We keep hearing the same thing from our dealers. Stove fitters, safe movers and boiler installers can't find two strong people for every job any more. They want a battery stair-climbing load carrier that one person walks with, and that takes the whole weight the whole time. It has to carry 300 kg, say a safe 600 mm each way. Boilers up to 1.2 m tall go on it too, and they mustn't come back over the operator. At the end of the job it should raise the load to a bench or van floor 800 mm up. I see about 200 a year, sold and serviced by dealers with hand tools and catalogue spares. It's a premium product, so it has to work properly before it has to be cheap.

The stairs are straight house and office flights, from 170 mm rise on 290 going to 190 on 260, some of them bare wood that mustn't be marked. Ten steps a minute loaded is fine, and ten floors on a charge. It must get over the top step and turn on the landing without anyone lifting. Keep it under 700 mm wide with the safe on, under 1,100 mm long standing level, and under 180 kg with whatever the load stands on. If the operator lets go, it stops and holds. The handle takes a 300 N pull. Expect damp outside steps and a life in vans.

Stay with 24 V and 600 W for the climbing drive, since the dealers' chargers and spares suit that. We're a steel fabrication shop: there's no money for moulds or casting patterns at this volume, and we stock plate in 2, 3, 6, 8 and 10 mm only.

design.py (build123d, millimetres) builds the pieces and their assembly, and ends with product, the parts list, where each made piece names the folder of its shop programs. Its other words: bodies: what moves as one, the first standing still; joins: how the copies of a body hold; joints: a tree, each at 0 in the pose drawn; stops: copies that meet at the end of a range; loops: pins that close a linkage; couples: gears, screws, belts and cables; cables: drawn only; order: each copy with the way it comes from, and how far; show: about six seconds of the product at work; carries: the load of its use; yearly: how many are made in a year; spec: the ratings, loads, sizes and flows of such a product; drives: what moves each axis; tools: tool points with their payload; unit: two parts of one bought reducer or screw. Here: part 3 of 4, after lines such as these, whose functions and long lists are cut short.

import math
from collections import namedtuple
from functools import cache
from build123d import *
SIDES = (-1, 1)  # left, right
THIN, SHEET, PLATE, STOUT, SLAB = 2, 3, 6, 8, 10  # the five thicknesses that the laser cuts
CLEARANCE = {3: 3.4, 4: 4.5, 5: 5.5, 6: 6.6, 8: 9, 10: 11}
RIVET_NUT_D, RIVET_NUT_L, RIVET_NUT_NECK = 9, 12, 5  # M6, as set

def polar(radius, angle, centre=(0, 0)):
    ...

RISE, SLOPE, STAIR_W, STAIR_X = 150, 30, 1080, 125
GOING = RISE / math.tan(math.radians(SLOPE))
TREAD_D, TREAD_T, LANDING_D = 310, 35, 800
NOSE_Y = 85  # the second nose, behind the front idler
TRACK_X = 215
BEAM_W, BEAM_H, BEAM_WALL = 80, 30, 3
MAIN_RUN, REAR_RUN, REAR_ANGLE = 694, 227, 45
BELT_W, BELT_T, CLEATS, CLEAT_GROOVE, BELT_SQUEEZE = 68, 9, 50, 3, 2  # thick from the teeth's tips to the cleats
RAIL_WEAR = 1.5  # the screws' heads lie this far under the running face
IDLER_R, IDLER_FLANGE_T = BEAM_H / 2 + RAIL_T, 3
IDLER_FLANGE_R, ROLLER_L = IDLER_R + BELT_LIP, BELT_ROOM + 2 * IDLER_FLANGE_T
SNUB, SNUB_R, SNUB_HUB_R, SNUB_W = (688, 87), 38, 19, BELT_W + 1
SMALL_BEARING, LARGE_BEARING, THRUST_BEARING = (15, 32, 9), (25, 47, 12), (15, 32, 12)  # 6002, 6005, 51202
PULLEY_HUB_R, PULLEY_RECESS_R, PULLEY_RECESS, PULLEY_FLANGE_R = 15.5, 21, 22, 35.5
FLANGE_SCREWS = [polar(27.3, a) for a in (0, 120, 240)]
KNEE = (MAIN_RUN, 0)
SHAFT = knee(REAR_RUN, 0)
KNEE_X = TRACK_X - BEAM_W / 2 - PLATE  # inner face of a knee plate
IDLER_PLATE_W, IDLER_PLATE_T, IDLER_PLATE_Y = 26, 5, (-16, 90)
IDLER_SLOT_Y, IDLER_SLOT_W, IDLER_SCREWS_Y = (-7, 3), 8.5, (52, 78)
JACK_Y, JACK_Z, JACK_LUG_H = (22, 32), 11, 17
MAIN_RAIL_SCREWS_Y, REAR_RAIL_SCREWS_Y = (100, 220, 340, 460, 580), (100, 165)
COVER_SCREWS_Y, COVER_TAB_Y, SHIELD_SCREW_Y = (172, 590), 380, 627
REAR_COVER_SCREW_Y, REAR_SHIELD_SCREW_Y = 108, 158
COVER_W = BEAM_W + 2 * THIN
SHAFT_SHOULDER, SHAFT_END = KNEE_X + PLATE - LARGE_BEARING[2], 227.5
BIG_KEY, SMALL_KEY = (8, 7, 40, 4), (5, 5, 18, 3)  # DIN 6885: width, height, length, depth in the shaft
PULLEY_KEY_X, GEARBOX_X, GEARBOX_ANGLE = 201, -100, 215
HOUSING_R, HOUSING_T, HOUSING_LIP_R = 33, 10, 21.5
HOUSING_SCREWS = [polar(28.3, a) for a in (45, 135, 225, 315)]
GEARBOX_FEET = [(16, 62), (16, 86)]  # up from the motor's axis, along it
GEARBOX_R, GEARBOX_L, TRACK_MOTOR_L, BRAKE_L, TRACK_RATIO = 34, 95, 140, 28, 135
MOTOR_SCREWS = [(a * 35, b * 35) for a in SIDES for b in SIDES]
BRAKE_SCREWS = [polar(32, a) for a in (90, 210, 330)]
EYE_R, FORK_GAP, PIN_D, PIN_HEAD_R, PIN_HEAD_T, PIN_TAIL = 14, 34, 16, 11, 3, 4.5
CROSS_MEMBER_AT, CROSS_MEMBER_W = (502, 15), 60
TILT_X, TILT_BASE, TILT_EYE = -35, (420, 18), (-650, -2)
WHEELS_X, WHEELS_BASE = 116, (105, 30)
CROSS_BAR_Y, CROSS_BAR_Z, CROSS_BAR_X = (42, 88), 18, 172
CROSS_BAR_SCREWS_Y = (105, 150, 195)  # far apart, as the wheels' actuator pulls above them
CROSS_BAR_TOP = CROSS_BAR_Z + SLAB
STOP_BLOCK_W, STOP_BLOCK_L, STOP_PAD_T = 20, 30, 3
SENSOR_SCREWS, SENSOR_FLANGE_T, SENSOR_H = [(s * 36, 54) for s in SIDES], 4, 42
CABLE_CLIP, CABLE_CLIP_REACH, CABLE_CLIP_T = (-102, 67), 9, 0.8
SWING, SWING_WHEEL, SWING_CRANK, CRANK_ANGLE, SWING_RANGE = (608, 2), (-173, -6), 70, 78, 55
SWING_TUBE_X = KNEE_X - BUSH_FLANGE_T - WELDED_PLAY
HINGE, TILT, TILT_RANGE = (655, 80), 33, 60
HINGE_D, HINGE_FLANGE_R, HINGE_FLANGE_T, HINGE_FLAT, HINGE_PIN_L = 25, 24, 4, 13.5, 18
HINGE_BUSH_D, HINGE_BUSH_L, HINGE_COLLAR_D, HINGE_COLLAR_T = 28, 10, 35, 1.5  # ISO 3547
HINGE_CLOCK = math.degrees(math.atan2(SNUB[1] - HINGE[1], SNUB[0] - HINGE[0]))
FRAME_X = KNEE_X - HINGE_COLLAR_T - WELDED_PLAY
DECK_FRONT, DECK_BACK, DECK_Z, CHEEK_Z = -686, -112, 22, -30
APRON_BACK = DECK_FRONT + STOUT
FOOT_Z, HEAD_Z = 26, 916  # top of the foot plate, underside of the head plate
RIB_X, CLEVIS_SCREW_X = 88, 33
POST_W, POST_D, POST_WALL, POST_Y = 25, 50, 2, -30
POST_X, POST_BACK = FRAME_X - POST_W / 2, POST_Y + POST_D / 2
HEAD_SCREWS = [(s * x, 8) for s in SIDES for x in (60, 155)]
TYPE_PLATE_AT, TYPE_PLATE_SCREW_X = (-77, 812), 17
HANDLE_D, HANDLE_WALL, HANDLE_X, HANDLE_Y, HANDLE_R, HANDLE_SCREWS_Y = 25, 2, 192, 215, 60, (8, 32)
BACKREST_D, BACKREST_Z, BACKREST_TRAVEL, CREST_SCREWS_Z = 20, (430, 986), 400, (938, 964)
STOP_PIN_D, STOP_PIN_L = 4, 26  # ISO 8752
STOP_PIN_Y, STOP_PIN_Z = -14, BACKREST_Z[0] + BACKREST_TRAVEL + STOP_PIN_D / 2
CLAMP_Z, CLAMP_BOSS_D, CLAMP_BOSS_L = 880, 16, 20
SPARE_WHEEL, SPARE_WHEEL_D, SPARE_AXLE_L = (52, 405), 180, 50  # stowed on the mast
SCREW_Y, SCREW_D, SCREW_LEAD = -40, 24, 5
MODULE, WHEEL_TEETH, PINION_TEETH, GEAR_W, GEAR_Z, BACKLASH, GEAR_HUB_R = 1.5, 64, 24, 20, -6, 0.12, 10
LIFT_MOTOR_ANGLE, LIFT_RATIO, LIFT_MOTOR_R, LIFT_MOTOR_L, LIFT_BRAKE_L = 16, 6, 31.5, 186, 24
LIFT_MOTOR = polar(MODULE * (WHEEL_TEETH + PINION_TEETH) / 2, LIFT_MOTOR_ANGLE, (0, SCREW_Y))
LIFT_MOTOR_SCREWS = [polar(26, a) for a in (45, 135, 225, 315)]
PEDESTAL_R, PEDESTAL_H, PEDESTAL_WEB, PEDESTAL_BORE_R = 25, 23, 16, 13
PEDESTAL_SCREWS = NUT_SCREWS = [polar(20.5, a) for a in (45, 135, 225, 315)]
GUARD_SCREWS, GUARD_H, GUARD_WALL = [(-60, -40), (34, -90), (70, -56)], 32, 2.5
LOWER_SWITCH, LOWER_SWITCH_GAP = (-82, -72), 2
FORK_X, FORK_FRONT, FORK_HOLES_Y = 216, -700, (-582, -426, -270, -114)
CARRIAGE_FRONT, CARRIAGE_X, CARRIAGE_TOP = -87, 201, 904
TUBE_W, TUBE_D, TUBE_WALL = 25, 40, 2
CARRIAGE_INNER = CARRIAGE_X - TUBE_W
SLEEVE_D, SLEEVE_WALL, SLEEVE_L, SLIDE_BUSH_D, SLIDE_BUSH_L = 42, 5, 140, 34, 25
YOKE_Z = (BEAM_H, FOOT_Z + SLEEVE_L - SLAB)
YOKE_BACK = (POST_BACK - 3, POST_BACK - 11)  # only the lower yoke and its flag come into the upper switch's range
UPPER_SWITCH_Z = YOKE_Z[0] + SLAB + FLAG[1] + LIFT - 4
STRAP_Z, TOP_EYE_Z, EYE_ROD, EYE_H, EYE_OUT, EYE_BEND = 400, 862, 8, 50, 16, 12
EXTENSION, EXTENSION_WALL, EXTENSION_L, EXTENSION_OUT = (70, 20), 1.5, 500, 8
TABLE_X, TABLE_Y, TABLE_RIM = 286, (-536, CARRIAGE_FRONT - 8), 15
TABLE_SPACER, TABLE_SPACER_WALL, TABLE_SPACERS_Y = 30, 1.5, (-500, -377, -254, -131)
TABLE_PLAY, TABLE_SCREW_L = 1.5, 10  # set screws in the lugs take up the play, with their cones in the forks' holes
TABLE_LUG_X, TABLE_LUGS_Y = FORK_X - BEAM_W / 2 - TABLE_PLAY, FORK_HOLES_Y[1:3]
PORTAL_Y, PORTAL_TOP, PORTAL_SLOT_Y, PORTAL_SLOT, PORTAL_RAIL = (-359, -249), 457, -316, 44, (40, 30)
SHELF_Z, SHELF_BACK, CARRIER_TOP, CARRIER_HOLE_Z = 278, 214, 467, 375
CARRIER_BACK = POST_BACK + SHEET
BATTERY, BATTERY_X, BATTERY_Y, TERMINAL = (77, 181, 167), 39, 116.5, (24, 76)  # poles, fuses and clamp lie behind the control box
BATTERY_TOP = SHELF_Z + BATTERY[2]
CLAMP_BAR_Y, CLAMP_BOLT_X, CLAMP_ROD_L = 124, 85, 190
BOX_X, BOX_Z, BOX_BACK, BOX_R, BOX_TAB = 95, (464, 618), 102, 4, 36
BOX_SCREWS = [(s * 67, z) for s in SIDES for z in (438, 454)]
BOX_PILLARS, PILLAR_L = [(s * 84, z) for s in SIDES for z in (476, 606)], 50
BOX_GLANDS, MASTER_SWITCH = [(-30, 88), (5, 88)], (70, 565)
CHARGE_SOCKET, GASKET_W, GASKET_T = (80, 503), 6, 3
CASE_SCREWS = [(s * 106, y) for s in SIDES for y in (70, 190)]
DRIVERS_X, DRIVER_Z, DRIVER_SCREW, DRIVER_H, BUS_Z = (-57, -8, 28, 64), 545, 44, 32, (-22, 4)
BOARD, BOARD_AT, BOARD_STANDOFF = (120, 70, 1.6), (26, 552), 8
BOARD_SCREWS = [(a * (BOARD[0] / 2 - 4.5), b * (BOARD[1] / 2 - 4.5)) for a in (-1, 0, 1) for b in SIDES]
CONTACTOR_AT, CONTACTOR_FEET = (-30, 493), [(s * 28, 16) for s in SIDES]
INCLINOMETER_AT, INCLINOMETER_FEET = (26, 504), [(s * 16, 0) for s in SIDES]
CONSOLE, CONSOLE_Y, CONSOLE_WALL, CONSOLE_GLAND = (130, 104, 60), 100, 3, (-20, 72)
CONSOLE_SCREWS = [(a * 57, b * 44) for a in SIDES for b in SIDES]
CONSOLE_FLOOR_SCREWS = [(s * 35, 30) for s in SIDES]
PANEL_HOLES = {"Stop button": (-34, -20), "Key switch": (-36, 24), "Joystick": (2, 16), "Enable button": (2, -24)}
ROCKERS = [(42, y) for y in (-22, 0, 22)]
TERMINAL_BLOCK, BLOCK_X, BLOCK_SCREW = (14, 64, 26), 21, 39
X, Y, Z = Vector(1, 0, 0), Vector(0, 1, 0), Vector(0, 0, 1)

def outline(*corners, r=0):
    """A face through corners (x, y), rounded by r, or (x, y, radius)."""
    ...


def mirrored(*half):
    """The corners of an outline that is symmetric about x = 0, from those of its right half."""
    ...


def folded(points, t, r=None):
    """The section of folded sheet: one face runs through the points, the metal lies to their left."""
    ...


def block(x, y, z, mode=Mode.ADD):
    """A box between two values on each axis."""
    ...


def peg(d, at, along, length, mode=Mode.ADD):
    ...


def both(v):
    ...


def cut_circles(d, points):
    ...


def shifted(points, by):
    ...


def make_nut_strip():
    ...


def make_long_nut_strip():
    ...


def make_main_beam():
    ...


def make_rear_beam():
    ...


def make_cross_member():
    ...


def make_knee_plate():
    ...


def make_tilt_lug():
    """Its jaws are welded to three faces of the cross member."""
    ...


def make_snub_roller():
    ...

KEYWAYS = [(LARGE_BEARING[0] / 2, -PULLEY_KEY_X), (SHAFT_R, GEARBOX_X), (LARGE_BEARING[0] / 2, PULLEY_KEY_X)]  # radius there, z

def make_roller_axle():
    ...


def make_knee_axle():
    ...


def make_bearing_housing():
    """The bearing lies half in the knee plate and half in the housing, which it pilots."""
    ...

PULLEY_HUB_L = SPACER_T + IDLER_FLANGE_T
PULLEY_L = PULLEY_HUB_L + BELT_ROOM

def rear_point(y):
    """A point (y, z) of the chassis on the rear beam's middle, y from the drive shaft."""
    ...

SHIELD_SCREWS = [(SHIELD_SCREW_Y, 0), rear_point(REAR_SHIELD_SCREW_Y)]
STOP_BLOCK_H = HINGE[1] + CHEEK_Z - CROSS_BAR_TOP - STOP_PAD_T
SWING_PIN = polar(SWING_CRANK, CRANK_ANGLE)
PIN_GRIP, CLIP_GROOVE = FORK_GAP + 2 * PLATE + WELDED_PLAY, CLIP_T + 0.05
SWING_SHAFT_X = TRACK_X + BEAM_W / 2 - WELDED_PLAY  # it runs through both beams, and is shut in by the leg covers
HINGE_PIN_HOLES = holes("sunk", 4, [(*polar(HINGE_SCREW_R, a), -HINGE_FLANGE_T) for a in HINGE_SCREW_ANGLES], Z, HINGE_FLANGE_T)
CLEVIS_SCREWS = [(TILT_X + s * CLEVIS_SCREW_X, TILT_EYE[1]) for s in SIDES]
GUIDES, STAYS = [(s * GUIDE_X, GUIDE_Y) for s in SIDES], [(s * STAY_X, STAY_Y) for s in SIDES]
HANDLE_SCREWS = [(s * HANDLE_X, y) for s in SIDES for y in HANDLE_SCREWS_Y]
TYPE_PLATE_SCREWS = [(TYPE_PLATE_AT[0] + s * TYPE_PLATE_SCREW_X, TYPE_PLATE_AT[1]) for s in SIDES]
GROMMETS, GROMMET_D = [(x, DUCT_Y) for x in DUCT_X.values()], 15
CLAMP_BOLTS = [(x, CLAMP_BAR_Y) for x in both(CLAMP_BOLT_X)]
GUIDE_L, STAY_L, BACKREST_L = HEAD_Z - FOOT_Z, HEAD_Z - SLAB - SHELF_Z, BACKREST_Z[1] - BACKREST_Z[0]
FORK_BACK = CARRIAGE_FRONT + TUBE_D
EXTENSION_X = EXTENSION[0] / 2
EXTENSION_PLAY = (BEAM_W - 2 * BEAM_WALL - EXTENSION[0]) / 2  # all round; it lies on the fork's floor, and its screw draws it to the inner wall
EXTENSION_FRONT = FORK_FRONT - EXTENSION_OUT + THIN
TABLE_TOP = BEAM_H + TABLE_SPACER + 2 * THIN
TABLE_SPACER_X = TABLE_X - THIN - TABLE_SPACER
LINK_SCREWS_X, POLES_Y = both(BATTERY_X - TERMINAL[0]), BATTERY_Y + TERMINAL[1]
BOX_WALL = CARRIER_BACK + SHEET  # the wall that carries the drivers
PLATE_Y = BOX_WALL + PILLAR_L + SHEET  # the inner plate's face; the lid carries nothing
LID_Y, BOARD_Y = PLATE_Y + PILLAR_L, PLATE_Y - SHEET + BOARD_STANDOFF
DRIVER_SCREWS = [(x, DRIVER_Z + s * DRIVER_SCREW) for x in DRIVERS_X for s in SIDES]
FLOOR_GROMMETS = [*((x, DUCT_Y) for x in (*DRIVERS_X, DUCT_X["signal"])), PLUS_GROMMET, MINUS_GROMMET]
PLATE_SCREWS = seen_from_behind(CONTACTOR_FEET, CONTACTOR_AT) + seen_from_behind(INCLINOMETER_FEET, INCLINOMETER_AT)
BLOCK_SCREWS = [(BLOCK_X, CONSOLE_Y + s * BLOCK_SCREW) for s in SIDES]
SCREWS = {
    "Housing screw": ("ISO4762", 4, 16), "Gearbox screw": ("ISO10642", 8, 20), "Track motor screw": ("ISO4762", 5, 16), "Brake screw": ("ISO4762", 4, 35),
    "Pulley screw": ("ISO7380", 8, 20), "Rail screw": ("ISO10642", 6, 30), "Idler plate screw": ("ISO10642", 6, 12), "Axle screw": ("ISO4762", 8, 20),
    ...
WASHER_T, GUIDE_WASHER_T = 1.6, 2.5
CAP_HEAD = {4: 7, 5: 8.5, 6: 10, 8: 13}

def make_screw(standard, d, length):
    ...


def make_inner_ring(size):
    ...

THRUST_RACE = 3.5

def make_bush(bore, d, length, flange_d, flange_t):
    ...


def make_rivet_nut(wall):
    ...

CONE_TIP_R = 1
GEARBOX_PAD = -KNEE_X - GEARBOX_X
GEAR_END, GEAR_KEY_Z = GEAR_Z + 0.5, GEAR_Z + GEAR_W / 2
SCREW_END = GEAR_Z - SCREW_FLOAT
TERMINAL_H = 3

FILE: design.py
def make_rocker():
    with BuildPart() as part:
        block(both(9.5), both(6.35), (-11, 0))
        block(both(3.9), both(2.4), (-17, -11))
        block(both(10.5), both(7.5), (0, 2))
        extrude(Plane.XZ * outline((-8.3, 2), (8.3, 2), (8.3, 5), (0, 3), (-8.3, 5)), 5, both=True)
    return part.part


STRAP_W, STRAP_T = 25, 1.5
STRAP_EYE = (CARRIAGE_X + EYE_OUT, CARRIAGE_FRONT + TUBE_D / 2)
STRAP_PATH = [(STRAP_EYE[0] + EYE_ROD / 2 + 0.1, STRAP_EYE[1] + 1), (TABLE_X + PLATE + 0.05, PORTAL_Y[1] + 0.3), (TABLE_X + PLATE + 0.05, PORTAL_SLOT_Y + PORTAL_SLOT / 2 - 0.3)]
STRAP_BACK = STRAP_PATH[-1][1]
STRAP_FRONT, STRAP_DRUM, STRAP_COIL = STRAP_BACK - STRAP_T, (-48, 20), ((140, -18), 120, 56, 14)


def make_strap():
    with BuildPart() as part:
        with BuildSketch():
            add(folded(mirrored(*STRAP_PATH), STRAP_T, 0.5))
            eyes = [(s * STRAP_EYE[0], STRAP_EYE[1]) for s in SIDES]
            with Locations(*eyes):
                Circle(EYE_ROD / 2 + STRAP_T)
            cut_circles(EYE_ROD, eyes)
            with Locations((STRAP_DRUM[0], STRAP_BACK - STRAP_DRUM[1] - 0.5)):
                Circle(STRAP_DRUM[1])
        extrude(amount=STRAP_W / 2, both=True)
        at, length, height, slant = STRAP_COIL  # the spare length, wound into a hank
        with BuildSketch(Plane.XZ.offset(0.5 - STRAP_BACK)), Locations(at):
            SlotOverall(length, height, rotation=slant)
        extrude(amount=STRAP_W)
        with BuildSketch(Plane.XZ.offset(0.5 - STRAP_BACK + STRAP_W)), Locations(at):
            for less in range(12, height, 16):
                SlotOverall(length - less, height - less, rotation=slant)
                SlotOverall(length - less - 3, height - less - 3, rotation=slant, mode=Mode.SUBTRACT)
        extrude(amount=-2, mode=Mode.SUBTRACT)
    return part.part


def make_ratchet():
    cheek = outline((-66, 0, 0), (40, 0), (44, -12, 4), (78, -26, 5), (74, -38, 5), (10, -26, 20), (-20, -38, 16), (-66, -38, 16))
    with BuildPart() as part:
        for s in SIDES:
            extrude(Plane.XY.offset(s * (STRAP_W / 2 + 0.5)) * cheek, 2.5, dir=s * Z)
        block((-20, 36), (-2, 0), both(STRAP_W / 2 + 1))
        for x, y, d in ((70, -30, 9), (22, -18, 7), (-12, -26, 6)):
            peg(d, (x, y, -STRAP_W / 2 - 1), Z, STRAP_W + 2)
    return part.part


def make_strap_label():
    with BuildPart() as part:
        extrude(Plane.XZ * outline((-25, 12), (32, 12), (8, -45, 60), (-15, -123), (-88, -100), (-42, -40, 60)), 0.8, dir=Y)
    return part.part


def make_strap_tag():
    with BuildPart() as part:
        extrude(Plane.XZ * outline((0, 14), (-14, 12), (-34, -22), (-20, -44), (0, -12)), 0.8, dir=Y)
    return part.part


def make_strap_ring():
    with BuildPart() as part:
        with BuildSketch(Plane.XZ):
            SlotOverall(44, 24)
            SlotOverall(34, 14, mode=Mode.SUBTRACT)
        extrude(amount=5)
        fillet(part.edges(), 1.5)
    return part.part


def make_tread(depth):
    with BuildPart() as part:
        block(both(STAIR_W / 2), (0, depth), (-TREAD_T, 0))
    return part.part


def make_stair_frame():
    top, start, leg = 4 * RISE - TREAD_T, 3 * GOING, 2 * GOING + TREAD_D + 5
    with BuildPart() as part:
        block(both(STAIR_W / 2), (start, start + LANDING_D), (top - 70, top))
        block(both(STAIR_W / 2 - 60), (leg + 40, start + LANDING_D - 60), (top - 70, top), Mode.SUBTRACT)
        for s in SIDES:
            for y in (leg, start + LANDING_D - 65):
                block((s * (STAIR_W / 2 - 65), s * (STAIR_W / 2 - 5)), (y, y + 60), (0, top - 1))
            x = (s * (STAIR_W / 2 - 190), s * (STAIR_W / 2 - 140))
            extrude(Plane.YZ.offset(x[0]) * outline((140, 0), (240, 0), (leg + 40, 366), (leg + 40, top - 1), (leg, top - 1), (leg, 401)), 50, dir=s * X)
            for k in range(3):
                block(x, (k * GOING + 140, k * GOING + 200), (k * RISE, (k + 1) * RISE - TREAD_T))
                block(x, (k * GOING + 40, k * GOING + 250), ((k + 1) * RISE - TREAD_T - 8, (k + 1) * RISE - TREAD_T))
    return part.part


# ---------------------------------------------------------------- places, and the order of assembly

STAIR = Pos(STAIR_X, -GOING, 0)
CHASSIS = Pos(0, 0, 2 * RISE) * Rot(SLOPE, 0, 0) * Pos(0, -NOSE_Y, IDLER_R + BELT_T - BELT_SQUEEZE)
MAST = CHASSIS * Pos(0, *HINGE) * Rot(-TILT, 0, 0)
LEG = {s: CHASSIS * Pos(s * TRACK_X, 0, 0) for s in SIDES}
REAR = {s: LEG[s] * Pos(0, *SHAFT) * Rot(REAR_ANGLE, 0, 0) * Rot(0, 0, 180) for s in SIDES}
IDLERS = {f"idler {k + 1}": (s, at) for k, (at, s) in enumerate((at, s) for at in ((0, 0), KNEE) for s in SIDES)}
DRIVE = CHASSIS * Pos(0, *SHAFT) * Rot(0, 90, 0)
GEARBOX = DRIVE * Pos(0, 0, GEARBOX_X) * Rot(0, 0, GEARBOX_ANGLE)
TRACK_MOTOR = GEARBOX * Pos(0, GEARBOX_L, 0)
LEAD_SCREW = MAST * Pos(0, SCREW_Y, 0) * Rot(0, 0, LIFT_MOTOR_ANGLE)
PINION = MAST * Pos(*LIFT_MOTOR, 0) * Rot(0, 0, LIFT_MOTOR_ANGLE + 180 + 180 / PINION_TEETH)
PANEL = MAST * Pos(0, CONSOLE_Y, HEAD_Z - SLAB + CONSOLE[2])
TILT_SHUT_PIN, TILT_PIN, TILT_OPEN_PIN = (polar(math.hypot(*TILT_EYE), math.degrees(math.atan2(TILT_EYE[1], TILT_EYE[0])) - a, HINGE) for a in (0, TILT, TILT_RANGE))
CRANK_PIN, TURNING_WHEEL = shifted([SWING_PIN, SWING_WHEEL], SWING)
SIDE_NAME = {-1: "left", 1: "right"}

AT, BODIES, JOINS = {}, {"stair": []}, []


def point(frame, at=(0, 0, 0)):
    return list((frame * Pos(*at)).position)


def way(frame, along):
    return list(Vector(point(frame, along)) - frame.position)


def on(frame, at, along):
    """A place for a round piece: its z axis points along."""
    return frame * Plane(at, z_dir=along).location


def upright(frame, x, at=(0, 0)):
    """A place for a plate that is drawn in (y, z), from x to the right."""
    return frame * Pos(x, *at) * Plane.YZ.location


def across(frame, y, at=(0, 0)):
    """A place for a plate that is drawn in (x, z), from y to the front."""
    return frame * Pos(at[0], y, at[1]) * Plane.XZ.location


def facing_back(x, y, z):
    """A place on the mast for a part that faces the control box's lid."""
    return MAST * Plane((x, y, z), x_dir=-X, z_dir=Y).location


def beside(side, inner, t):
    """The left face of a plate on that side."""
    return inner if side > 0 else -inner - t


def fit(name, body, *places):
    first = len(AT.setdefault(name, []))
    AT[name] += places
    copies = [f"{name}-{first + k + 1}" for k in range(len(places))]
    BODIES.setdefault(body, []).extend(copies)
    return copies


def last(name):
    return f"{name}-{len(AT[name])}"


def every(name):
    return [f"{name}-{k + 1}" for k in range(len(AT[name]))]


def join(copies, how, *others):
    JOINS.extend([copy, other, how] for copy in copies for other in others)
    return copies


def weld(copies, *others):  # MAG fillet welds, TIG on the thin walls
    return join(copies, "weld", *others)


def put(copies, frame=None, along=None, travel=None):
    return {"put": copies, **({"from": way(frame, along)} if frame else {}), **({"travel": travel} if travel else {})}


def steered(copies, *moves):
    """Pieces that reach their place round a corner; the moves run from the place outward."""
    return {"put": copies, "path": list(moves)}


def slide_on(name, body, *places, travel=30, then=()):
    """Pieces that come along their own z axis."""
    copies = fit(name, body, *places)
    return steered(copies, way(places[0], Z * travel), *then) if then else put(copies, places[0], Z, travel)


def screw_in(name, body, frame, points, along, then=()):
    return slide_on(name, body, *[on(frame, p, along) for p in points], travel=SCREWS[name][2] + 2, then=then)


def rivet_nuts(name, body, frame, points, along, host):
    return put(join(fit(name, body, *[on(frame, p, along) for p in points]), "stake", host), frame, along, RIVET_NUT_L + 2)


def built(name, steps, frame, along, travel):
    return [{"group": name, "steps": steps}, put(["@" + name], frame, along, travel)]


def bearing(size, inner, outer, place, seat, journal_of):
    """Both rings of a ball bearing; inner and outer are their bodies. A ring without a seat or journal is a sliding fit."""
    rings = [join(fit(f"{size} {ring} ring", body, place), "press", *[host] * bool(host)) for ring, body, host in (("inner", inner, journal_of), ("outer", outer, seat))]
    return put(rings[0] + rings[1], place, Z, 90)


def roller_steps(name, axle_name, body, centre):
    axle, barrel = fit(axle_name, "chassis", on(centre, (0, 0, 0), X)), fit(name, body, on(centre, (0, 0, 0), X))
    steps = [put(axle)]
    for s in SIDES:
        steps += [bearing("Small", "chassis", body, on(centre, (s * (ROLLER_L / 2 - SMALL_BEARING[2]), 0, 0), s * X), barrel[0], axle[0]),
                  slide_on("Spacer ring", "chassis", on(centre, (s * ROLLER_L / 2, 0, 0), s * X))]
        steps += [put(barrel, centre, X, 90)] * (s < 0)
    return steps


def pin_steps(body, frame, x, at, side):
    """A clevis pin that comes from that side, and its clip."""
    head = on(frame, (x + side * (FORK_GAP / 2 + PLATE), *at), -side * X)
    return [put(fit("Clevis pin", body, head), head, -Z, PIN_GRIP + PIN_TAIL + 1), put(fit("Clip", body, head * Pos(0, 0, PIN_GRIP)), head, -X, 22)]


def actuator_steps(name, x, base, end):
    place = CHASSIS * Pos(x, *base) * Rot(math.degrees(math.atan2(end[1] - base[1], end[0] - base[0])), 0, 0)
    parts = [copy for part in ("housing", "eye", "tube", "cap") for copy in fit(f"Actuator {part}", f"{name} actuator", place)]
    return parts + fit("Actuator rod", f"{name} rod", place * Pos(0, math.dist(base, end), 0)), place


def fork_plates(x):
    return [x - FORK_GAP / 2 - PLATE, x + FORK_GAP / 2]


def beam_wall(tip, side):
    return tip * Pos(side * BEAM_W / 2, 0, 0) * Rot(0, side * 90, 0)


def idler_plate_steps(plate):
    return [slide_on("Idler plate", "chassis", plate), screw_in("Idler plate screw", "chassis", plate, [(0, y, IDLER_PLATE_T) for y in IDLER_SCREWS_Y], Z)]


def flange_steps(place):
    return [slide_on("Pulley flange", "drive shaft", place), screw_in("Flange screw", "drive shaft", place, [(*p, IDLER_FLANGE_T) for p in FLANGE_SCREWS], Z)]

def chassis_steps():
    frame = [put(fit("Cross member", "chassis", CHASSIS * Pos(0, *CROSS_MEMBER_AT))),
             put(weld(fit("Tilt lug", "chassis", *[upright(CHASSIS, x, TILT_BASE) for x in fork_plates(TILT_X)]), "Cross member-1"), CHASSIS, -Y, 60)]
    for s in SIDES:
        frame += [put(weld(fit("Knee plate", "chassis", upright(CHASSIS, beside(s, KNEE_X, PLATE))), "Cross member-1"), CHASSIS, s * X, 30),
                  put(weld(fit("Main beam", "chassis", LEG[s]), last("Knee plate")), CHASSIS, s * X, 30),
                  put(weld(fit("Rear beam", "chassis", REAR[s]), last("Knee plate")), CHASSIS, s * X, 30)]
        for host, tip in (("Main beam", LEG[s]), ("Rear beam", REAR[s])):
            for a in SIDES if host == "Main beam" else [-s]:
                name = "Long nut strip" if (host, a) == ("Main beam", -s) else "Nut strip"
                frame += [put(weld(fit(name, "chassis", beam_wall(tip, a) * Pos(0, 0, -BEAM_WALL - PLATE)), last(host)), tip, -Y, 120)]
    steps = [{"group": "chassis frame", "steps": frame}, put(["@chassis frame"])]
    for s, main, rear in zip(SIDES, every("Main beam"), every("Rear beam")):
        outer = s * BEAM_W / 2
        steps += [rivet_nuts("Rivet nut", "chassis", *where) for where in (
            (LEG[s], [(outer, y, 0) for y in (*COVER_SCREWS_Y, SHIELD_SCREW_Y)], s * X, main), (LEG[s], [(-outer, COVER_TAB_Y, 0)], -s * X, main),
            (LEG[s], [(outer, *rear_point(y)) for y in (REAR_COVER_SCREW_Y, REAR_SHIELD_SCREW_Y)], s * X, rear),
            (LEG[s], [(0, y, -BEAM_H / 2) for y in MAIN_RAIL_SCREWS_Y], -Z, main), (REAR[s], [(0, y, -BEAM_H / 2) for y in REAR_RAIL_SCREWS_Y], -Z, rear))]
    for s in SIDES:
        end = DRIVE * Rot(90 - 90 * s, 0, 0)
        steps += [put(fit("Bearing housing", "chassis", end * Pos(0, 0, KNEE_X)), end, -Z, 20),
                  screw_in("Housing screw", "chassis", end, [(*p, KNEE_X - HOUSING_T) for p in HOUSING_SCREWS], -Z)]
        for run, tip, screws in (("Main", LEG[s], MAIN_RAIL_SCREWS_Y), ("Rear", REAR[s], REAR_RAIL_SCREWS_Y)):
            steps += [put(fit(f"{run} rail", "chassis", tip), tip, -Z, 40), screw_in("Rail screw", "chassis", tip, [(0, y, RAIL_WEAR - IDLER_R) for y in screws], -Z)]
    for name, (s, at) in IDLERS.items():
        if at == KNEE:
            steps += [*built(name, roller_steps("Idler", "Knee axle", name, LEG[s] * Pos(0, *at)), CHASSIS, s * X, 100), screw_in("Snub screw", "chassis", CHASSIS, [(s * KNEE_X, *at)], -s * X)]
        else:
            plates = [beam_wall(LEG[s], a) for a in SIDES]
            steps += [*idler_plate_steps(plates[0]), *idler_plate_steps(plates[1]), *built(name, roller_steps("Idler", "Roller axle", name, LEG[s]), CHASSIS, -Y, 80),
                      *[screw_in("Axle screw", "chassis", plate, [(0, 0, IDLER_PLATE_T)], Z) for plate in plates]]
    tail = TRACK_MOTOR * Pos(0, TRACK_MOTOR_L, 0)
    steps += built("track drive", [
        put(fit("Gearbox", "chassis", GEARBOX) + fit("Gearbox output", "drive shaft", DRIVE * Pos(0, 0, GEARBOX_X)) + fit("Gearbox worm", "track rotor", GEARBOX)),
        put(fit("Track motor", "chassis", TRACK_MOTOR) + fit("Track rotor", "track rotor", TRACK_MOTOR), GEARBOX, Y, 40),
        screw_in("Track motor screw", "chassis", TRACK_MOTOR, [(a, 8, b) for a, b in MOTOR_SCREWS], Y),
        put(fit("Brake", "chassis", tail) + fit("Brake disc", "track rotor", tail), GEARBOX, Y, 30),
        screw_in("Brake screw", "chassis", tail, [(a, BRAKE_L, b) for a, b in BRAKE_SCREWS], Y)], CHASSIS, X, 80)
    key = lambda k: put(fit("Shaft key", "drive shaft", DRIVE * Pos(KEYWAYS[k][0] - BIG_KEY[3], 0, KEYWAYS[k][1])), DRIVE, X, 20)
    steps += [screw_in("Gearbox screw", "chassis", GEARBOX, [(*p, GEARBOX_PAD - PLATE) for p in GEARBOX_FEET], -Z),
              *built("keyed shaft", [put(fit("Drive shaft", "drive shaft", DRIVE)), key(1)], CHASSIS, -X, 2 * SHAFT_END + 30)]
    for s in SIDES:
        end = DRIVE * Rot(90 - 90 * s, 0, 0)
        hub, plate = end * Pos(0, 0, KNEE_X + PLATE), beam_wall(REAR[s], -s)
        recess, pulley = hub * Pos(0, 0, PULLEY_L - PULLEY_RECESS), fit("Drive pulley", "drive shaft", hub)
        steps += [bearing("Large", "drive shaft", "chassis", end * Pos(0, 0, SHAFT_SHOULDER), None, "Drive shaft-1"), key(1 + s),
                  *built(f"{SIDE_NAME[s]} pulley", [put(pulley), *flange_steps(hub * Pos(0, 0, PULLEY_HUB_L) * Rot(180, 0, 0))], end, Z, 90),
                  slide_on("Shaft washer", "drive shaft", recess), screw_in("Pulley screw", "drive shaft", recess, [(0, 0, SHEET)], Z),
                  bearing("Large", "chassis", "drive shaft", hub * Pos(0, 0, PULLEY_L - LARGE_BEARING[2]), pulley[0], None), *flange_steps(hub * Pos(0, 0, PULLEY_L)),
                  put(fit("Stub axle", "chassis", plate * Rot(180, 0, 0)), plate, Z, 30), *idler_plate_steps(plate), screw_in("Axle screw", "chassis", plate, [(0, 0, IDLER_PLATE_T)], Z)]
    # With the snub roller out and the front idler pushed in, the belt passes all flanges with 26 of its length to spare.
    return steps + [put(fit("Belt", "chassis", LEG[s]), CHASSIS, s * X, 100) for s in SIDES]


def turning_steps():
    hub = CHASSIS * Pos(0, *SWING)
    swing = [put(fit("Swing tube", "swing frame", on(hub, (0, 0, 0), X)))]
    for name, s in (("Wheel arm", -1), ("Crank arm", 1)):
        swing += [put(weld(fit(name, "swing frame", upright(hub, x)), "Swing tube-1"), CHASSIS, s * X, 100) for x in fork_plates(s * WHEELS_X)[::s]]
    steps = [{"group": "swing frame", "steps": swing}, put(["@swing frame"])]
    for s in SIDES:
        steps += [put(join(fit("Bush", "swing frame", on(hub, (s * SWING_TUBE_X, 0, 0), s * X)), "press", "Swing tube-1"), CHASSIS, s * X, 20),
                  put(fit("Turning wheel", f"{SIDE_NAME[s]} turning wheel", on(CHASSIS, (s * WHEELS_X, *TURNING_WHEEL), X)), CHASSIS, -Y, 80),
                  *pin_steps("swing frame", CHASSIS, s * WHEELS_X, TURNING_WHEEL, -s)]
    steps = [*built("turning wheels", steps, CHASSIS, -Z, 150), put(fit("Swing shaft", "chassis", on(hub, (0, 0, 0), X)), CHASSIS, X, 2 * SWING_SHAFT_X + 10)]
    bar_frame = [put(fit("Cross bar", "chassis", CHASSIS * Pos(0, 0, CROSS_BAR_Z))),
                 put(weld(fit("Bar end", "chassis", *[upright(CHASSIS, beside(s, KNEE_X, PLATE)) for s in SIDES]), "Cross bar-1"), CHASSIS, -Z, 30),
                 put(weld(fit("Bar lug", "chassis", *[upright(CHASSIS, x, WHEELS_BASE) for x in fork_plates(WHEELS_X)]), "Cross bar-1"), CHASSIS, Z, 40),
                 put(weld(fit("Stop block", "chassis", *[CHASSIS * Pos(s * (FRAME_X - STOP_BLOCK_W / 2), sum(CROSS_BAR_Y) / 2, CROSS_BAR_TOP) for s in SIDES]), "Cross bar-1"), CHASSIS, Z, 30)]
    steps += [*built("cross bar", bar_frame, CHASSIS, Z, 80),
              *[screw_in("Cross bar screw", "chassis", CHASSIS, [(s * KNEE_X, y, 0) for y in CROSS_BAR_SCREWS_Y], -s * X) for s in SIDES],
              *[put(join(fit("Stop pad", "chassis", place * Pos(0, 0, STOP_BLOCK_H)), "glue", host), CHASSIS, Z, 10) for place, host in zip(AT["Stop block"], every("Stop block"))],
              put(fit("Step sensor", "chassis", CHASSIS * Pos(0, 0, CROSS_BAR_Z)), CHASSIS, -Z, 40),
              screw_in("Sensor screw", "chassis", CHASSIS, [(*p, CROSS_BAR_Z - SENSOR_FLANGE_T) for p in SENSOR_SCREWS], -Z),
              slide_on("Cable clip", "chassis", CHASSIS * Pos(*CABLE_CLIP, CROSS_BAR_TOP)), screw_in("Clip screw", "chassis", CHASSIS, [(*CABLE_CLIP, CROSS_BAR_TOP + CABLE_CLIP_T)], Z)]
    for s in SIDES:
        outer = s * COVER_W / 2
        steps += [put(fit(f"{SIDE_NAME[s].title()} leg cover", "chassis", LEG[s]), CHASSIS, Z, 130),
                  screw_in("Cover screw", "chassis", LEG[s], [(outer, y, 0) for y in COVER_SCREWS_Y], s * X),
                  screw_in("Cover screw", "chassis", LEG[s], [(-outer, COVER_TAB_Y, 0)], -s * X)]
    parts, place = actuator_steps("wheel", WHEELS_X, WHEELS_BASE, CRANK_PIN)
    pin, clip = pin_steps("chassis", CHASSIS, WHEELS_X, WHEELS_BASE, -1)
    return [*steps, put(parts, place, Z, 120), steered(pin["put"], way(CHASSIS, -X * pin["travel"]), way(CHASSIS, Z * 80)), clip,
            *pin_steps("swing frame", CHASSIS, WHEELS_X, CRANK_PIN, -1)]


def tilt_frame_steps():
    body, foot, head = "tilt frame", FOOT_Z - SLAB, HEAD_Z - SLAB
    frame = [put(fit("Deck", body, MAST * Pos(0, 0, DECK_Z - SHEET))),
             put(weld(fit("Foot plate", body, MAST * Pos(0, 0, foot)), "Deck-1"), MAST, Y, 40),
             *[put(weld(fit("Cheek", body, upright(MAST, beside(s, FRAME_X - PLATE, PLATE))), "Deck-1", "Foot plate-1"), MAST, s * X, 30) for s in SIDES],
             put(weld(fit("Apron", body, across(MAST, APRON_BACK)), "Deck-1", *every("Cheek")), MAST, -Y, 30),
             put(weld(fit("Deck rib", body, *[upright(MAST, beside(s, RIB_X, PLATE), (APRON_BACK, DECK_Z - SHEET)) for s in SIDES]), "Deck-1", "Apron-1"), MAST, -Z, 70)]
    for s, cheek in zip(SIDES, every("Cheek")):
        frame += [put(weld(fit("Mast post", body, MAST * Pos(s * POST_X, POST_Y, 0)), cheek, "Foot plate-1"), MAST, -Y, 60),
                  put(weld(fit("Wheel bracket", body, upright(MAST, beside(s, FRAME_X, PLATE), SPARE_WHEEL)), last("Mast post")), MAST, s * X, 30)]
    frame += [put(weld(fit(name, body, place), *every("Mast post")), MAST, Y, 200) for name, place in (("Head beam", MAST * Pos(0, 0, head)), ("Cross channel", MAST), ("Battery carrier", MAST))]
    frame += [put(weld(fit("Clamp boss", body, on(MAST, (FRAME_X, POST_Y, CLAMP_Z), X)), "Mast post-2"), MAST, X, 30)]
    clevis = [put(fit("Clevis base", body, across(MAST, APRON_BACK + SLAB, (TILT_X, TILT_EYE[1])))),
              put(weld(fit("Clevis lug", body, *[upright(MAST, x, TILT_EYE) for x in fork_plates(TILT_X)]), "Clevis base-1"), MAST, Y, 30)]
    return [{"group": "tilt frame", "steps": frame}, put(["@tilt frame"]), *built("clevis", clevis, MAST, -Z, 70),
            screw_in("Clevis screw", body, MAST, [(x, DECK_FRONT, z) for x, z in CLEVIS_SCREWS], -Y),
            put(join(fit("Clinch nut", body, *[on(MAST, (*p, SHELF_Z - SHEET), -Z) for p in CASE_SCREWS]), "press", "Battery carrier-1"), MAST, -Z, 20),
            *[put(join(fit("Hinge bush", body, on(MAST, (s * FRAME_X, 0, 0), s * X)), "press", cheek), MAST, s * X, 20) for s, cheek in zip(SIDES, every("Cheek"))],
            put(join(fit("Deck cover", body, MAST), "glue", "Deck-1"), MAST, Z, 40)]


def lift_steps():
    body, under = "tilt frame", FOOT_Z - SLAB
    pedestal, motor = MAST * Pos(0, SCREW_Y, FOOT_Z), MAST * Pos(*LIFT_MOTOR, FOOT_Z)
    thrust = pedestal * Pos(0, 0, PEDESTAL_WEB)
    gearmotor = fit("Lift motor", body, motor) + fit("Lift brake", body, motor * Pos(0, 0, LIFT_MOTOR_L)) + fit("Lift motor shaft", "lift pinion", PINION) + fit("Lift rotor", "lift rotor", motor)
    steps = [steered(gearmotor, way(MAST, Z * (FOOT_Z - GEAR_END + 1)), way(MAST, -Y * 150)),
             screw_in("Lift motor screw", body, motor, [(*p, -SLAB) for p in LIFT_MOTOR_SCREWS], -Z),
             put(fit("Guide bar", body, *[MAST * Pos(*p, FOOT_Z) for p in GUIDES]), MAST, Z, 60),
             slide_on("Guide washer", body, *[on(MAST, (*p, under), -Z) for p in GUIDES]),
             screw_in("Guide foot screw", body, MAST, [(*p, under - GUIDE_WASHER_T) for p in GUIDES], -Z),
             put(fit("Limit switch", body, MAST * Pos(*LOWER_SWITCH, YOKE_Z[0] - LOWER_SWITCH_GAP)), MAST, Z, 40),
             slide_on("Switch nut", body, on(MAST, (*LOWER_SWITCH, under), -Z)),
             put(fit("Limit switch", body, on(MAST, (0, POST_BACK, UPPER_SWITCH_Z), -Y)), MAST, Y, 30),
             slide_on("Switch nut", body, on(MAST, (0, POST_BACK + SHEET, UPPER_SWITCH_Z), Y), travel=40)]
    frame = [put(fit("Back plate", "carriage", across(MAST, CARRIAGE_FRONT)))]
    frame += [put(weld(fit(f"{name} yoke", "carriage", MAST * Pos(0, 0, z)), "Back plate-1"), MAST, Y, 60) for name, z in zip(("Lower", "Upper"), YOKE_Z)]
    frame += [put(weld(fit("Switch flag", "carriage", across(MAST, YOKE_BACK[0], (0, YOKE_Z[0] + SLAB))), "Lower yoke-1"), MAST, Y, 20),
              put(weld(fit("Sleeve", "carriage", *[MAST * Pos(*p, FOOT_Z + SLEEVE_L / 2) for p in GUIDES]), "Lower yoke-1", "Upper yoke-1"), MAST, Y, 60),
              put(weld(fit("Column", "carriage", MAST * Pos(0, CARRIAGE_FRONT, YOKE_Z[1] + SLAB)), "Upper yoke-1", "Back plate-1"), MAST, Y, 100),
              put(weld(fit("Top bar", "carriage", MAST * Pos(0, CARRIAGE_FRONT + TUBE_W / 2, CARRIAGE_TOP - TUBE_D / 2)), "Column-1"), MAST, Z, 40)]
    for s in SIDES:
        post = MAST * Pos(s * (CARRIAGE_X - TUBE_W / 2), STRAP_EYE[1], 0)
        frame += [put(weld(fit("Carriage post", "carriage", post * Pos(0, 0, BEAM_H)), "Back plate-1", "Top bar-1", "Lower yoke-1", "Upper yoke-1"), MAST, Y, 60),
                  put(weld(fit("Fork", "carriage", MAST * Pos(s * FORK_X, 0, BEAM_H / 2)), "Back plate-1", last("Carriage post")), MAST, -Z, 40),
                  put(weld(fit("Fork heel", "carriage", across(MAST, FORK_BACK + SHEET * (s > 0), (s * CARRIAGE_INNER, 0)) * Rot(0, 90 - 90 * s, 0)), last("Fork"), last("Carriage post")), MAST, Y, 30),
                  put(weld(fit("Strap eye", "carriage", *[post * Pos(s * TUBE_W / 2, 0, z) * Rot(0, 0, 90 - 90 * s) for z in (STRAP_Z, TOP_EYE_Z)]), last("Carriage post")), MAST, s * X, 40)]
    carriage = [{"group": "carriage frame", "steps": frame}, put(["@carriage frame"])]
    for s, p, sleeve, post in zip(SIDES, GUIDES, every("Sleeve"), every("Carriage post")):
        carriage += [put(join(fit("Slide bush", "carriage", on(MAST, (*p, FOOT_Z + SLEEVE_L / 2 + a * (SLEEVE_L / 2 - SLIDE_BUSH_L)), a * Z)), "press", sleeve), MAST, a * Z, 40) for a in SIDES]
        fork = MAST * Pos(s * (FORK_X - EXTENSION_PLAY), 0, BEAM_H / 2 - EXTENSION_PLAY)
        welded = [put(fit("Fork extension", "carriage", fork)), put(weld(fit("Extension end", "carriage", across(fork, EXTENSION_FRONT)), last("Fork extension")), MAST, -Y, 20)]
        extension = [{"group": f"{SIDE_NAME[s]} extension tube", "steps": welded}, put([f"@{SIDE_NAME[s]} extension tube"]),
                     rivet_nuts("Extension nut", "carriage", fork, [(-s * EXTENSION_X, y, EXTENSION_PLAY) for y in FORK_HOLES_Y[:3]], -s * X, last("Fork extension"))]
        carriage += [put(join(fit("Post cap", "carriage", MAST * Pos(s * (CARRIAGE_X - TUBE_W / 2), STRAP_EYE[1], CARRIAGE_TOP)), "press", post), MAST, Z, 20),
                     *built(f"{SIDE_NAME[s]} extension", extension, MAST, -Y, EXTENSION_L + 10),
                     screw_in("Extension screw", "carriage", MAST, [(s * (FORK_X - BEAM_W / 2), FORK_HOLES_Y[0], BEAM_H / 2)], -s * X)]
    nut = MAST * Pos(0, SCREW_Y, YOKE_Z[1])
    # The screw's bearings are pressed on at the bench, so it only drops through the foot plate; its pedestal is screwed down where the nut leads it.
    carriage += [*table_steps(), put(fit("Lead screw", "lead screw", LEAD_SCREW) + fit("Lead nut", "carriage", nut), MAST, -Z, HEAD_Z),
                 screw_in("Nut screw", "carriage", nut, [(*p, -SLAB) for p in NUT_SCREWS], -Z),
                 put(fit("Thrust seat", body, thrust) + join(fit("Thrust race", "lead screw", thrust * Pos(0, 0, THRUST_BEARING[2] - THRUST_RACE)), "press", "Lead screw-1"), MAST, -Z, 70),
                 put(fit("Screw pedestal", body, pedestal), MAST, -Z, 70),
                 bearing("Small", "lead screw", body, on(pedestal, (0, 0, SMALL_BEARING[2]), -Z), "Screw pedestal-1", "Lead screw-1")]
    steps += [*built("carriage", carriage, MAST, Z, HEAD_Z + 40), screw_in("Pedestal screw", body, pedestal, [(*p, -SLAB) for p in PEDESTAL_SCREWS], -Z),
              put(fit("Gear spacer", "lead screw", LEAD_SCREW * Pos(0, 0, GEAR_Z + GEAR_W)), MAST, -Z, 40)]
    gears = (("Lift gear", "lead screw", LEAD_SCREW, SCREW_END), ("Lift pinion", "lift pinion", PINION, GEAR_Z))
    steps += [put(fit("Gear key", moving, place * Pos(SMALL_BEARING[0] / 2 - SMALL_KEY[3], 0, GEAR_KEY_Z)), place, X, 10) for _, moving, place, _ in gears]
    for name, moving, place, seat in gears:
        steps += [put(fit(name, moving, place * Pos(0, 0, GEAR_Z)), MAST, -Z, GEAR_W + 4),
                  slide_on("Washer", moving, on(place, (0, 0, seat), -Z), travel=10), screw_in("Gear screw", moving, place, [(0, 0, seat - WASHER_T)], -Z)]
    steps += [put(fit("Gear guard", body, MAST * Pos(0, 0, under - GUARD_H)), MAST, -Z, GUARD_H), screw_in("Guard screw", body, MAST, [(*p, under - 6) for p in GUARD_SCREWS], -Z)]
    for s in SIDES:
        rod = MAST * Pos(s * POST_X, POST_Y, BACKREST_Z[0])
        with_slider = [put(fit("Backrest rod", "backrest", rod)), put(fit("Backrest slider", "backrest", rod * Pos(0, 0, -SLAB)), MAST, -Z, 20),
                       slide_on("Washer", "backrest", on(rod, (0, 0, -SLAB), -Z)), screw_in("Slider screw", "backrest", rod, [(0, 0, -SLAB - WASHER_T)], -Z)]
        steps += [*built(f"{SIDE_NAME[s]} backrest rod", with_slider, MAST, Z, BACKREST_L),
                  put(join(fit("Stop pin", body, on(MAST, (s * (POST_X - STOP_PIN_L / 2), STOP_PIN_Y, STOP_PIN_Z), s * X)), "press", f"Mast post-{1 + (s > 0)}"), MAST, s * X, 30)]
    top, rod_tops = HEAD_Z + PLATE, [(s * POST_X, POST_Y, BACKREST_Z[1]) for s in SIDES]
    crest = [put(fit("Crest", "backrest", across(MAST, POST_Y + BACKREST_D / 2 + PLATE))), put(weld(fit("Crest lug", "backrest", *[MAST * Pos(*p) for p in rod_tops]), "Crest-1"), MAST, -Y, 20)]
    # The guide bars' head screws are tightened with the carriage raised, which sets the bars parallel.
    return [*steps, put(fit("Head plate", body, MAST * Pos(0, 0, HEAD_Z)), MAST, Z, 100),
            screw_in("Head plate screw", body, MAST, [(*p, top) for p in HEAD_SCREWS], Z), screw_in("Guide head screw", body, MAST, [(*p, top) for p in GUIDES], Z),
            put(join(fit("Bush", body, MAST * Pos(0, SCREW_Y, top)), "press", "Head plate-1"), MAST, Z, 20),
            *built("crest", crest, MAST, Z, 100), screw_in("Lug screw", "backrest", MAST, [Vector(p) + Z * SHEET for p in rod_tops], Z),
            screw_in("Crest screw", "backrest", MAST, [(s * POST_X, POST_Y + BACKREST_D / 2 + PLATE, z) for s in SIDES for z in CREST_SCREWS_Z], Y),
            slide_on("Clamp lever", "clamp lever", MAST * Pos(POST_X + BACKREST_D / 2, POST_Y, CLAMP_Z) * Plane.YZ.location, travel=40)]


BUS_Y, POLES_Z = BOX_WALL + DRIVER_H + THIN, BATTERY_TOP + TERMINAL_H
BUS_LUGS = {(x, z): MAST * Plane((x, BUS_Y, DRIVER_Z + z), x_dir=s * Z, z_dir=Y).location for x, z, s in zip((DRIVERS_X[3], DRIVERS_X[1]), BUS_Z, SIDES)}
PLUS_POLE, MINUS_POLE = ((x, POLES_Y) for x in both(BATTERY_X + TERMINAL[0]))
BOARD_PLACE = facing_back(BOARD_AT[0], BOARD_Y, BOARD_AT[1])


def control_steps():
    body, poles, plus, minus = "tilt frame", POLES_Z, PLUS_POLE, MINUS_POLE
    wall = lambda x, z, y=BOX_WALL: MAST * Pos(x, y, z) * Rot(-90, 0, 0)
    shell = [put(fit("Control box", body, MAST)), put(weld(fit("Box floor", body, MAST * Pos(0, 0, BOX_Z[0])), "Control box-1"), MAST, Y, 110),
             put(weld(fit("Box roof", body, MAST * Pos(0, 0, BOX_Z[1] - SHEET)), "Control box-1"), MAST, Z, 20)]
    switch, socket = MAST * Pos(-BOX_X, *MASTER_SWITCH) * Rot(0, -90, 0), on(MAST, (BOX_X, *CHARGE_SOCKET), X)
    plate = [put(fit("Inner plate", body, across(MAST, PLATE_Y))),
             put(join(fit("Standoff", body, *[BOARD_PLACE * Pos(*p, -BOARD_STANDOFF) for p in BOARD_SCREWS]), "press", "Inner plate-1"), MAST, -Y, 20),
             slide_on("Logic board", body, BOARD_PLACE), screw_in("Board screw", body, BOARD_PLACE, [(*p, BOARD[2]) for p in BOARD_SCREWS], Z),
             *[slide_on(name, body, facing_back(x, PLATE_Y, z)) for name, (x, z) in (("Contactor", CONTACTOR_AT), ("Inclinometer", INCLINOMETER_AT))],
             screw_in("Driver screw", body, MAST, [(x, PLATE_Y + SHEET, z) for x, z in PLATE_SCREWS], Y)]
    box = [{"group": "box shell", "steps": shell}, put(["@box shell"]),
           put(join(fit("Clinch nut", body, *[wall(*p) for p in BOX_SCREWS]), "press", "Control box-1"), MAST, Y, 20),
           put(join(fit("Grommet", body, *[on(MAST, (*p, BOX_Z[0]), -Z) for p in FLOOR_GROMMETS]), "snap", "Box floor-1"), MAST, -Z, 40),
           put(fit("Track driver", body, wall(DRIVERS_X[0], DRIVER_Z)) + fit("Motor bridge", body, *[wall(x, DRIVER_Z) for x in DRIVERS_X[1:]]), MAST, Y, 110),
           screw_in("Driver screw", body, MAST, [(x, BOX_WALL + SHEET, z) for x, z in DRIVER_SCREWS], Y),
           put(fit("Bus bar", body, *[wall(0, DRIVER_Z + z, BOX_WALL + DRIVER_H) for z in BUS_Z]), MAST, Y, 80),
           slide_on("Cable lug", body, *BUS_LUGS.values(), travel=80),
           screw_in("Terminal screw", body, MAST, [(x, BUS_Y + THIN * ((x, z) in BUS_LUGS), DRIVER_Z + z) for x in DRIVERS_X for z in BUS_Z], Y),
           put(fit("Pillar", body, *[wall(*p) for p in BOX_PILLARS]), MAST, Y, 110),
           screw_in("Pillar screw", body, MAST, [(x, CARRIER_BACK, z) for x, z in BOX_PILLARS], -Y),
           steered(fit("Master switch", body, switch), way(switch, -Z * 30), way(MAST, Y * 80)), slide_on("Panel nut", body, switch), slide_on("Master knob", body, switch),
           *built("inner plate", plate, MAST, Y, 60), slide_on("Lid pillar", body, *[wall(*p, PLATE_Y) for p in BOX_PILLARS], travel=70),
           slide_on("Charge socket", body, socket, travel=40), slide_on("Panel nut", body, on(socket, (0, 0, -SHEET), -Z), then=[way(MAST, Y * 80)]),
           slide_on("Gland", body, *[MAST * Pos(*p, BOX_Z[1]) for p in BOX_GLANDS]),
           slide_on("Gland nut", body, *[on(MAST, (*p, BOX_Z[1] - SHEET), -Z) for p in BOX_GLANDS], travel=8, then=[way(MAST, Y * 40)])]
    lid = [put(fit("Box lid", body, across(MAST, LID_Y + SHEET))), put(join(fit("Lid gasket", body, across(MAST, LID_Y)), "glue", "Box lid-1"), MAST, -Y, 10)]
    # The batteries go in after the control box, and come out to the rear with only their case, clamp and terminal screws undone.
    steps = [put(fit("Stay", body, *[MAST * Pos(*p, SHELF_Z) for p in STAYS]), MAST, Y, 200),
             screw_in("Stay head screw", body, MAST, [(*p, HEAD_Z) for p in STAYS], Z), screw_in("Stay foot screw", body, MAST, [(*p, SHELF_Z - SHEET) for p in STAYS], -Z),
             put(fit("Type plate", body, across(MAST, POST_BACK, TYPE_PLATE_AT)), MAST, -Y, 150),
             screw_in("Type plate screw", body, MAST, [(x, POST_BACK - THIN, z) for x, z in TYPE_PLATE_SCREWS], -Y),
             put(join(fit("Grommet", body, *[MAST * Pos(*p, SHELF_Z) for p in GROMMETS]), "snap", "Battery carrier-1"), MAST, Z, 20),
             *built("control box", box, MAST, Y, 220), screw_in("Box screw", body, MAST, [(x, POST_BACK, z) for x, z in BOX_SCREWS], -Y, [way(MAST, -Y * 150), way(MAST, Z * 600)]),
             *built("lid", lid, MAST, Y, 80), screw_in("Pillar screw", body, MAST, [(x, LID_Y + SHEET, z) for x, z in BOX_PILLARS], Y),
             put(fit("Battery", body, *[MAST * Pos(x, BATTERY_Y, SHELF_Z) for x in both(BATTERY_X)]), MAST, Y, 200),
             slide_on("Battery clamp", body, MAST * Pos(0, CLAMP_BAR_Y, BATTERY_TOP)), screw_in("Battery rod", body, MAST, [(*p, BATTERY_TOP + SHEET + 8.5) for p in CLAMP_BOLTS], Z),
             slide_on("Nut", body, *[MAST * Pos(*p, BATTERY_TOP + SHEET) for p in CLAMP_BOLTS], travel=10),
             slide_on("Nut", body, *[on(MAST, (*p, SHELF_Z - SHEET), -Z) for p in CLAMP_BOLTS], travel=10, then=[way(MAST, Y * 250)]),
             slide_on("Battery link", body, MAST * Pos(0, POLES_Y, poles)), slide_on("Cable lug", body, MAST * Pos(*minus, poles) * Rot(0, 0, -90)), slide_on("Fuse", body, MAST * Pos(*plus, poles)),
             screw_in("Terminal screw", body, MAST, [(*p, poles + THIN) for p in (minus, plus, *((x, POLES_Y) for x in LINK_SCREWS_X))], Z),
             put(fit("Battery case", body, MAST), MAST, Y, 220), screw_in("Case screw", body, MAST, [(*p, SHELF_Z + THIN) for p in CASE_SCREWS], Z)]
    floor = HEAD_Z - SLAB - SHEET
    console = [put(fit("Console", body, PANEL * Pos(0, 0, -CONSOLE[2])))]
    for name, p in PANEL_HOLES.items():
        console += [slide_on(name, body, PANEL * Pos(*p, 0), travel=40), slide_on("Panel nut", body, on(PANEL, (*p, -CONSOLE_WALL), -Z), travel=70)]
    base = [put(fit("Console floor", body, MAST * Pos(0, 0, floor))), slide_on("Gland", body, on(MAST, (*CONSOLE_GLAND, floor), -Z)),
            slide_on("Gland nut", body, MAST * Pos(*CONSOLE_GLAND, floor + SHEET)), slide_on("Terminal block", body, MAST * Pos(BLOCK_X, CONSOLE_Y, floor + SHEET)),
            screw_in("Driver screw", body, MAST, [(*p, floor + 2 * SHEET) for p in BLOCK_SCREWS], Z)]
    console += [put(join(fit("Rocker", body, *[PANEL * Pos(*p, 0) for p in ROCKERS]), "snap", "Console-1"), MAST, Z, 30), *built("console floor", base, MAST, -Z, 40),
                screw_in("Console screw", body, MAST, [(*p, floor) for p in shifted(CONSOLE_SCREWS, (0, CONSOLE_Y))], -Z)]
    handle = MAST * Pos(0, 0, HEAD_Z + HANDLE_D / 2)
    plugged = [put(fit("Handle", body, handle)), put(fit("Handle plug", body, *[handle * Pos(x, POST_BACK, 0) * Rot(-90, 0, 0) for x in both(HANDLE_X)]), MAST, -Y, 50)]
    steps += [*built("console", console, MAST, Y, 160), screw_in("Console floor screw", body, MAST, [(*p, floor) for p in CONSOLE_FLOOR_SCREWS], -Z, [way(MAST, Y * 200)]),
              *built("handle", plugged, MAST, Z, 100), screw_in("Handle screw", body, handle, [(*p, HANDLE_D / 2) for p in HANDLE_SCREWS], Z)]
    for s in SIDES:
        seat, wheel = on(MAST, (s * (FRAME_X + PLATE), *SPARE_WHEEL), s * X), f"{SIDE_NAME[s]} transport wheel"
        hub = seat * Pos(0, 0, 0.25)
        steps += [put(fit("Wheel hub", wheel, hub) + fit("Wheel tyre", wheel, hub), seat, Z, 70), slide_on("Wheel axle", body, seat, travel=70),
                  slide_on("Axle nut", body, on(seat, (0, 0, -PLATE), -Z), travel=12, then=[way(MAST, Y * 150)])]
    return steps


def mast_steps():
    parts, place = actuator_steps("tilt", TILT_X, TILT_BASE, TILT_PIN)
    steps = [put(parts, place, Y, 120), *pin_steps("chassis", CHASSIS, TILT_X, TILT_BASE, 1),
             *built("mast", tilt_frame_steps() + lift_steps() + control_steps(), MAST, Z, 400)]
    for s in SIDES:
        pin = CHASSIS * Plane((s * (KNEE_X + PLATE), *HINGE), x_dir=(0, *polar(1, HINGE_CLOCK)), z_dir=-s * X).location
        steps += [put(fit("Hinge pin", "chassis", pin), pin, -Z, 100), screw_in("Hinge screw", "chassis", pin, [hole.at for hole in HINGE_PIN_HOLES], -Z)]
    return steps + pin_steps("tilt frame", MAST, TILT_X, TILT_EYE, 1)


def knee_steps():
    """The snub rollers close over the hinge pins; the belts are tensioned once the shields carry the axles."""
    steps = []
    for s in SIDES:
        outer, name = s * COVER_W / 2, SIDE_NAME[s]
        steps += [*built(f"{name} snub roller", roller_steps("Snub roller", "Knee axle", f"{name} snub", LEG[s] * Pos(0, *SNUB)), CHASSIS, s * X, 100),
                  put(fit(f"{name.title()} rear cover", "chassis", LEG[s]), CHASSIS, s * X, 110),
                  screw_in("Cover screw", "chassis", LEG[s], [(outer, *rear_point(REAR_COVER_SCREW_Y))], s * X),
                  put(fit("Knee shield", "chassis", upright(LEG[s], beside(s, COVER_W / 2, SHEET))), CHASSIS, s * X, 30),
                  screw_in("Shield screw", "chassis", LEG[s], [(outer + s * SHEET, *p) for p in SHIELD_SCREWS], s * X),
                  screw_in("Snub screw", "chassis", LEG[s], [(outer + s * SHEET, *p) for p in (KNEE, SNUB)], s * X)]
    for plate in AT["Idler plate"]:
        steps += [slide_on("Nut", "chassis", plate * Pos(0, JACK_Y[1], JACK_Z) * Rot(-90, 0, 0), travel=10),
                  put(fit("Jack screw", "chassis", plate * Pos(0, CAP_HEAD[8] / 2 + SCREWS["Jack screw"][2], JACK_Z) * Rot(-90, 0, 0)), plate, Y, 36)]
    return steps

def table_steps():
    """In service the table's screws are reached with the lift raised."""
    body, middle = "carriage", MAST * Pos(0, sum(TABLE_Y) / 2, 0)
    between, seated = BEAM_H + THIN + TABLE_SPACER / 2, FORK_X - BEAM_W / 2 - TABLE_SCREW_L + CLEARANCE[6] / 2 - CONE_TIP_R
    table = [put(fit("Table pan", body, middle * Pos(0, 0, BEAM_H))),
             put(weld(fit("Table side", body, *[middle * Pos(x, 0, between) for x in both(TABLE_SPACER_X + TABLE_SPACER / 2)]), "Table pan-1"), MAST, Z, 50),
             put(weld(fit("Table spacer", body, *[MAST * Pos(0, y, between) for y in TABLE_SPACERS_Y]), "Table pan-1", *every("Table side")), MAST, Z, 50),
             put(weld(fit("Table lug", body, *[upright(MAST, s * TABLE_LUG_X, (y, BEAM_H)) * Rot(0, 90 + 90 * s, 0) for s in SIDES for y in TABLE_LUGS_Y]), "Table pan-1"), MAST, -Z, 30),
             put(fit("Table pan", body, middle * Pos(0, 0, TABLE_TOP) * Rot(180, 0, 0)), MAST, Z, 40),
             put(weld(fit("Portal post", body, upright(MAST, -TABLE_X - PLATE)), *every("Table pan")), MAST, -X, 30),
             put(weld(fit("Portal rail", body, MAST * Pos(0, PORTAL_Y[0] + 3 + PORTAL_RAIL[0] / 2, PORTAL_TOP - PORTAL_RAIL[1] / 2)), "Portal post-1"), MAST, X, 30),
             put(weld(fit("Portal post", body, upright(MAST, TABLE_X)), *every("Table pan"), "Portal rail-1"), MAST, X, 30)]
    return [{"group": "table", "steps": table}, steered(["@table"], way(MAST, Z * 30), way(MAST, -Y * 700)),
            *[slide_on("Table screw", body, *[on(MAST, (s * seated, y, BEAM_H / 2), -s * X) for y in TABLE_LUGS_Y], travel=TABLE_SCREW_L + 2) for s in SIDES]]


def strap_steps():
    body, band, (a, b) = "carriage", MAST * Pos(0, 0, STRAP_Z), STRAP_PATH[:2]
    slant = band * Pos(-(a[0] + b[0]) / 2, (a[1] + b[1]) / 2, 0) * Rot(0, 0, math.degrees(math.atan2(b[1] - a[1], a[0] - b[0])))
    strap = join(fit("Strap", body, band), "tie", "Strap eye-1", "Strap eye-3", *every("Portal post"))
    strap += fit("Strap label", body, band * Pos(190, STRAP_BACK, 0), slant)
    strap += fit("Strap tag", body, band * Pos(-b[0] - STRAP_T, STRAP_BACK + 6, 0))
    link = join(fit("Strap ring", body, band * Pos(-112, STRAP_FRONT, 4)), "tie", "Strap-1")  # the strap's fixed end is looped through it
    ratchet = join(fit("Ratchet", body, band * Pos(0, STRAP_FRONT, 0)), "tie", "Strap-1")  # the strap is wound on its drum
    return [{"put": strap, "in_place": "threaded"}, put(link, MAST, -Y, 60), put(ratchet, MAST, -Y, 60)]


ORDER = [put(fit("Stair frame", "stair", STAIR)),
         put(fit("Tread", "stair", *[STAIR * Pos(0, k * GOING, (k + 1) * RISE) for k in range(3)]), STAIR, -Y, 300),
         put(fit("Landing", "stair", STAIR * Pos(0, 3 * GOING, 4 * RISE)), STAIR, Z, 50),
         *built("carrier", chassis_steps() + turning_steps() + mast_steps() + knee_steps() + strap_steps(), CHASSIS, Z, 400)]


def placed(name, piece=None):
    piece = piece or make_screw(*SCREWS[name])
    return [place * piece for place in AT[name]]


if __name__ == "__main__":
    assembly = Compound(children=[
        *placed("Stair frame", make_stair_frame()),  # Stair frame
        *placed("Tread", make_tread(TREAD_D)),  # Tread
        *placed("Landing", make_tread(LANDING_D)),  # Landing
        *placed("Cross member", make_cross_member()),  # Cross member
        *placed("Tilt lug", make_tilt_lug()),  # Tilt lug
        *placed("Knee plate", make_knee_plate()),  # Knee plate
        *placed("Main beam", make_main_beam()),  # Main beam
        *placed("Rear beam", make_rear_beam()),  # Rear beam
        *placed("Nut strip", make_nut_strip()),  # Nut strip
        *placed("Long nut strip", make_long_nut_strip()),  # Long nut strip
        *placed("Rivet nut", make_rivet_nut(BEAM_WALL)),  # Rivet nut
        *placed("Hinge bush", make_bush(HINGE_D, HINGE_BUSH_D, HINGE_BUSH_L, HINGE_COLLAR_D, HINGE_COLLAR_T)),  # Hinge bush
        *placed("Bearing housing", make_bearing_housing()),  # Bearing housing
        *placed("Housing screw"),  # Housing screw
        *placed("Roller axle", make_roller_axle()),  # Roller axle
        *placed("Knee axle", make_knee_axle()),  # Knee axle
        *placed("Snub roller", make_snub_roller()),  # Snub roller
        *placed("Small inner ring", make_inner_ring(SMALL_BEARING)),  # Small inner ring
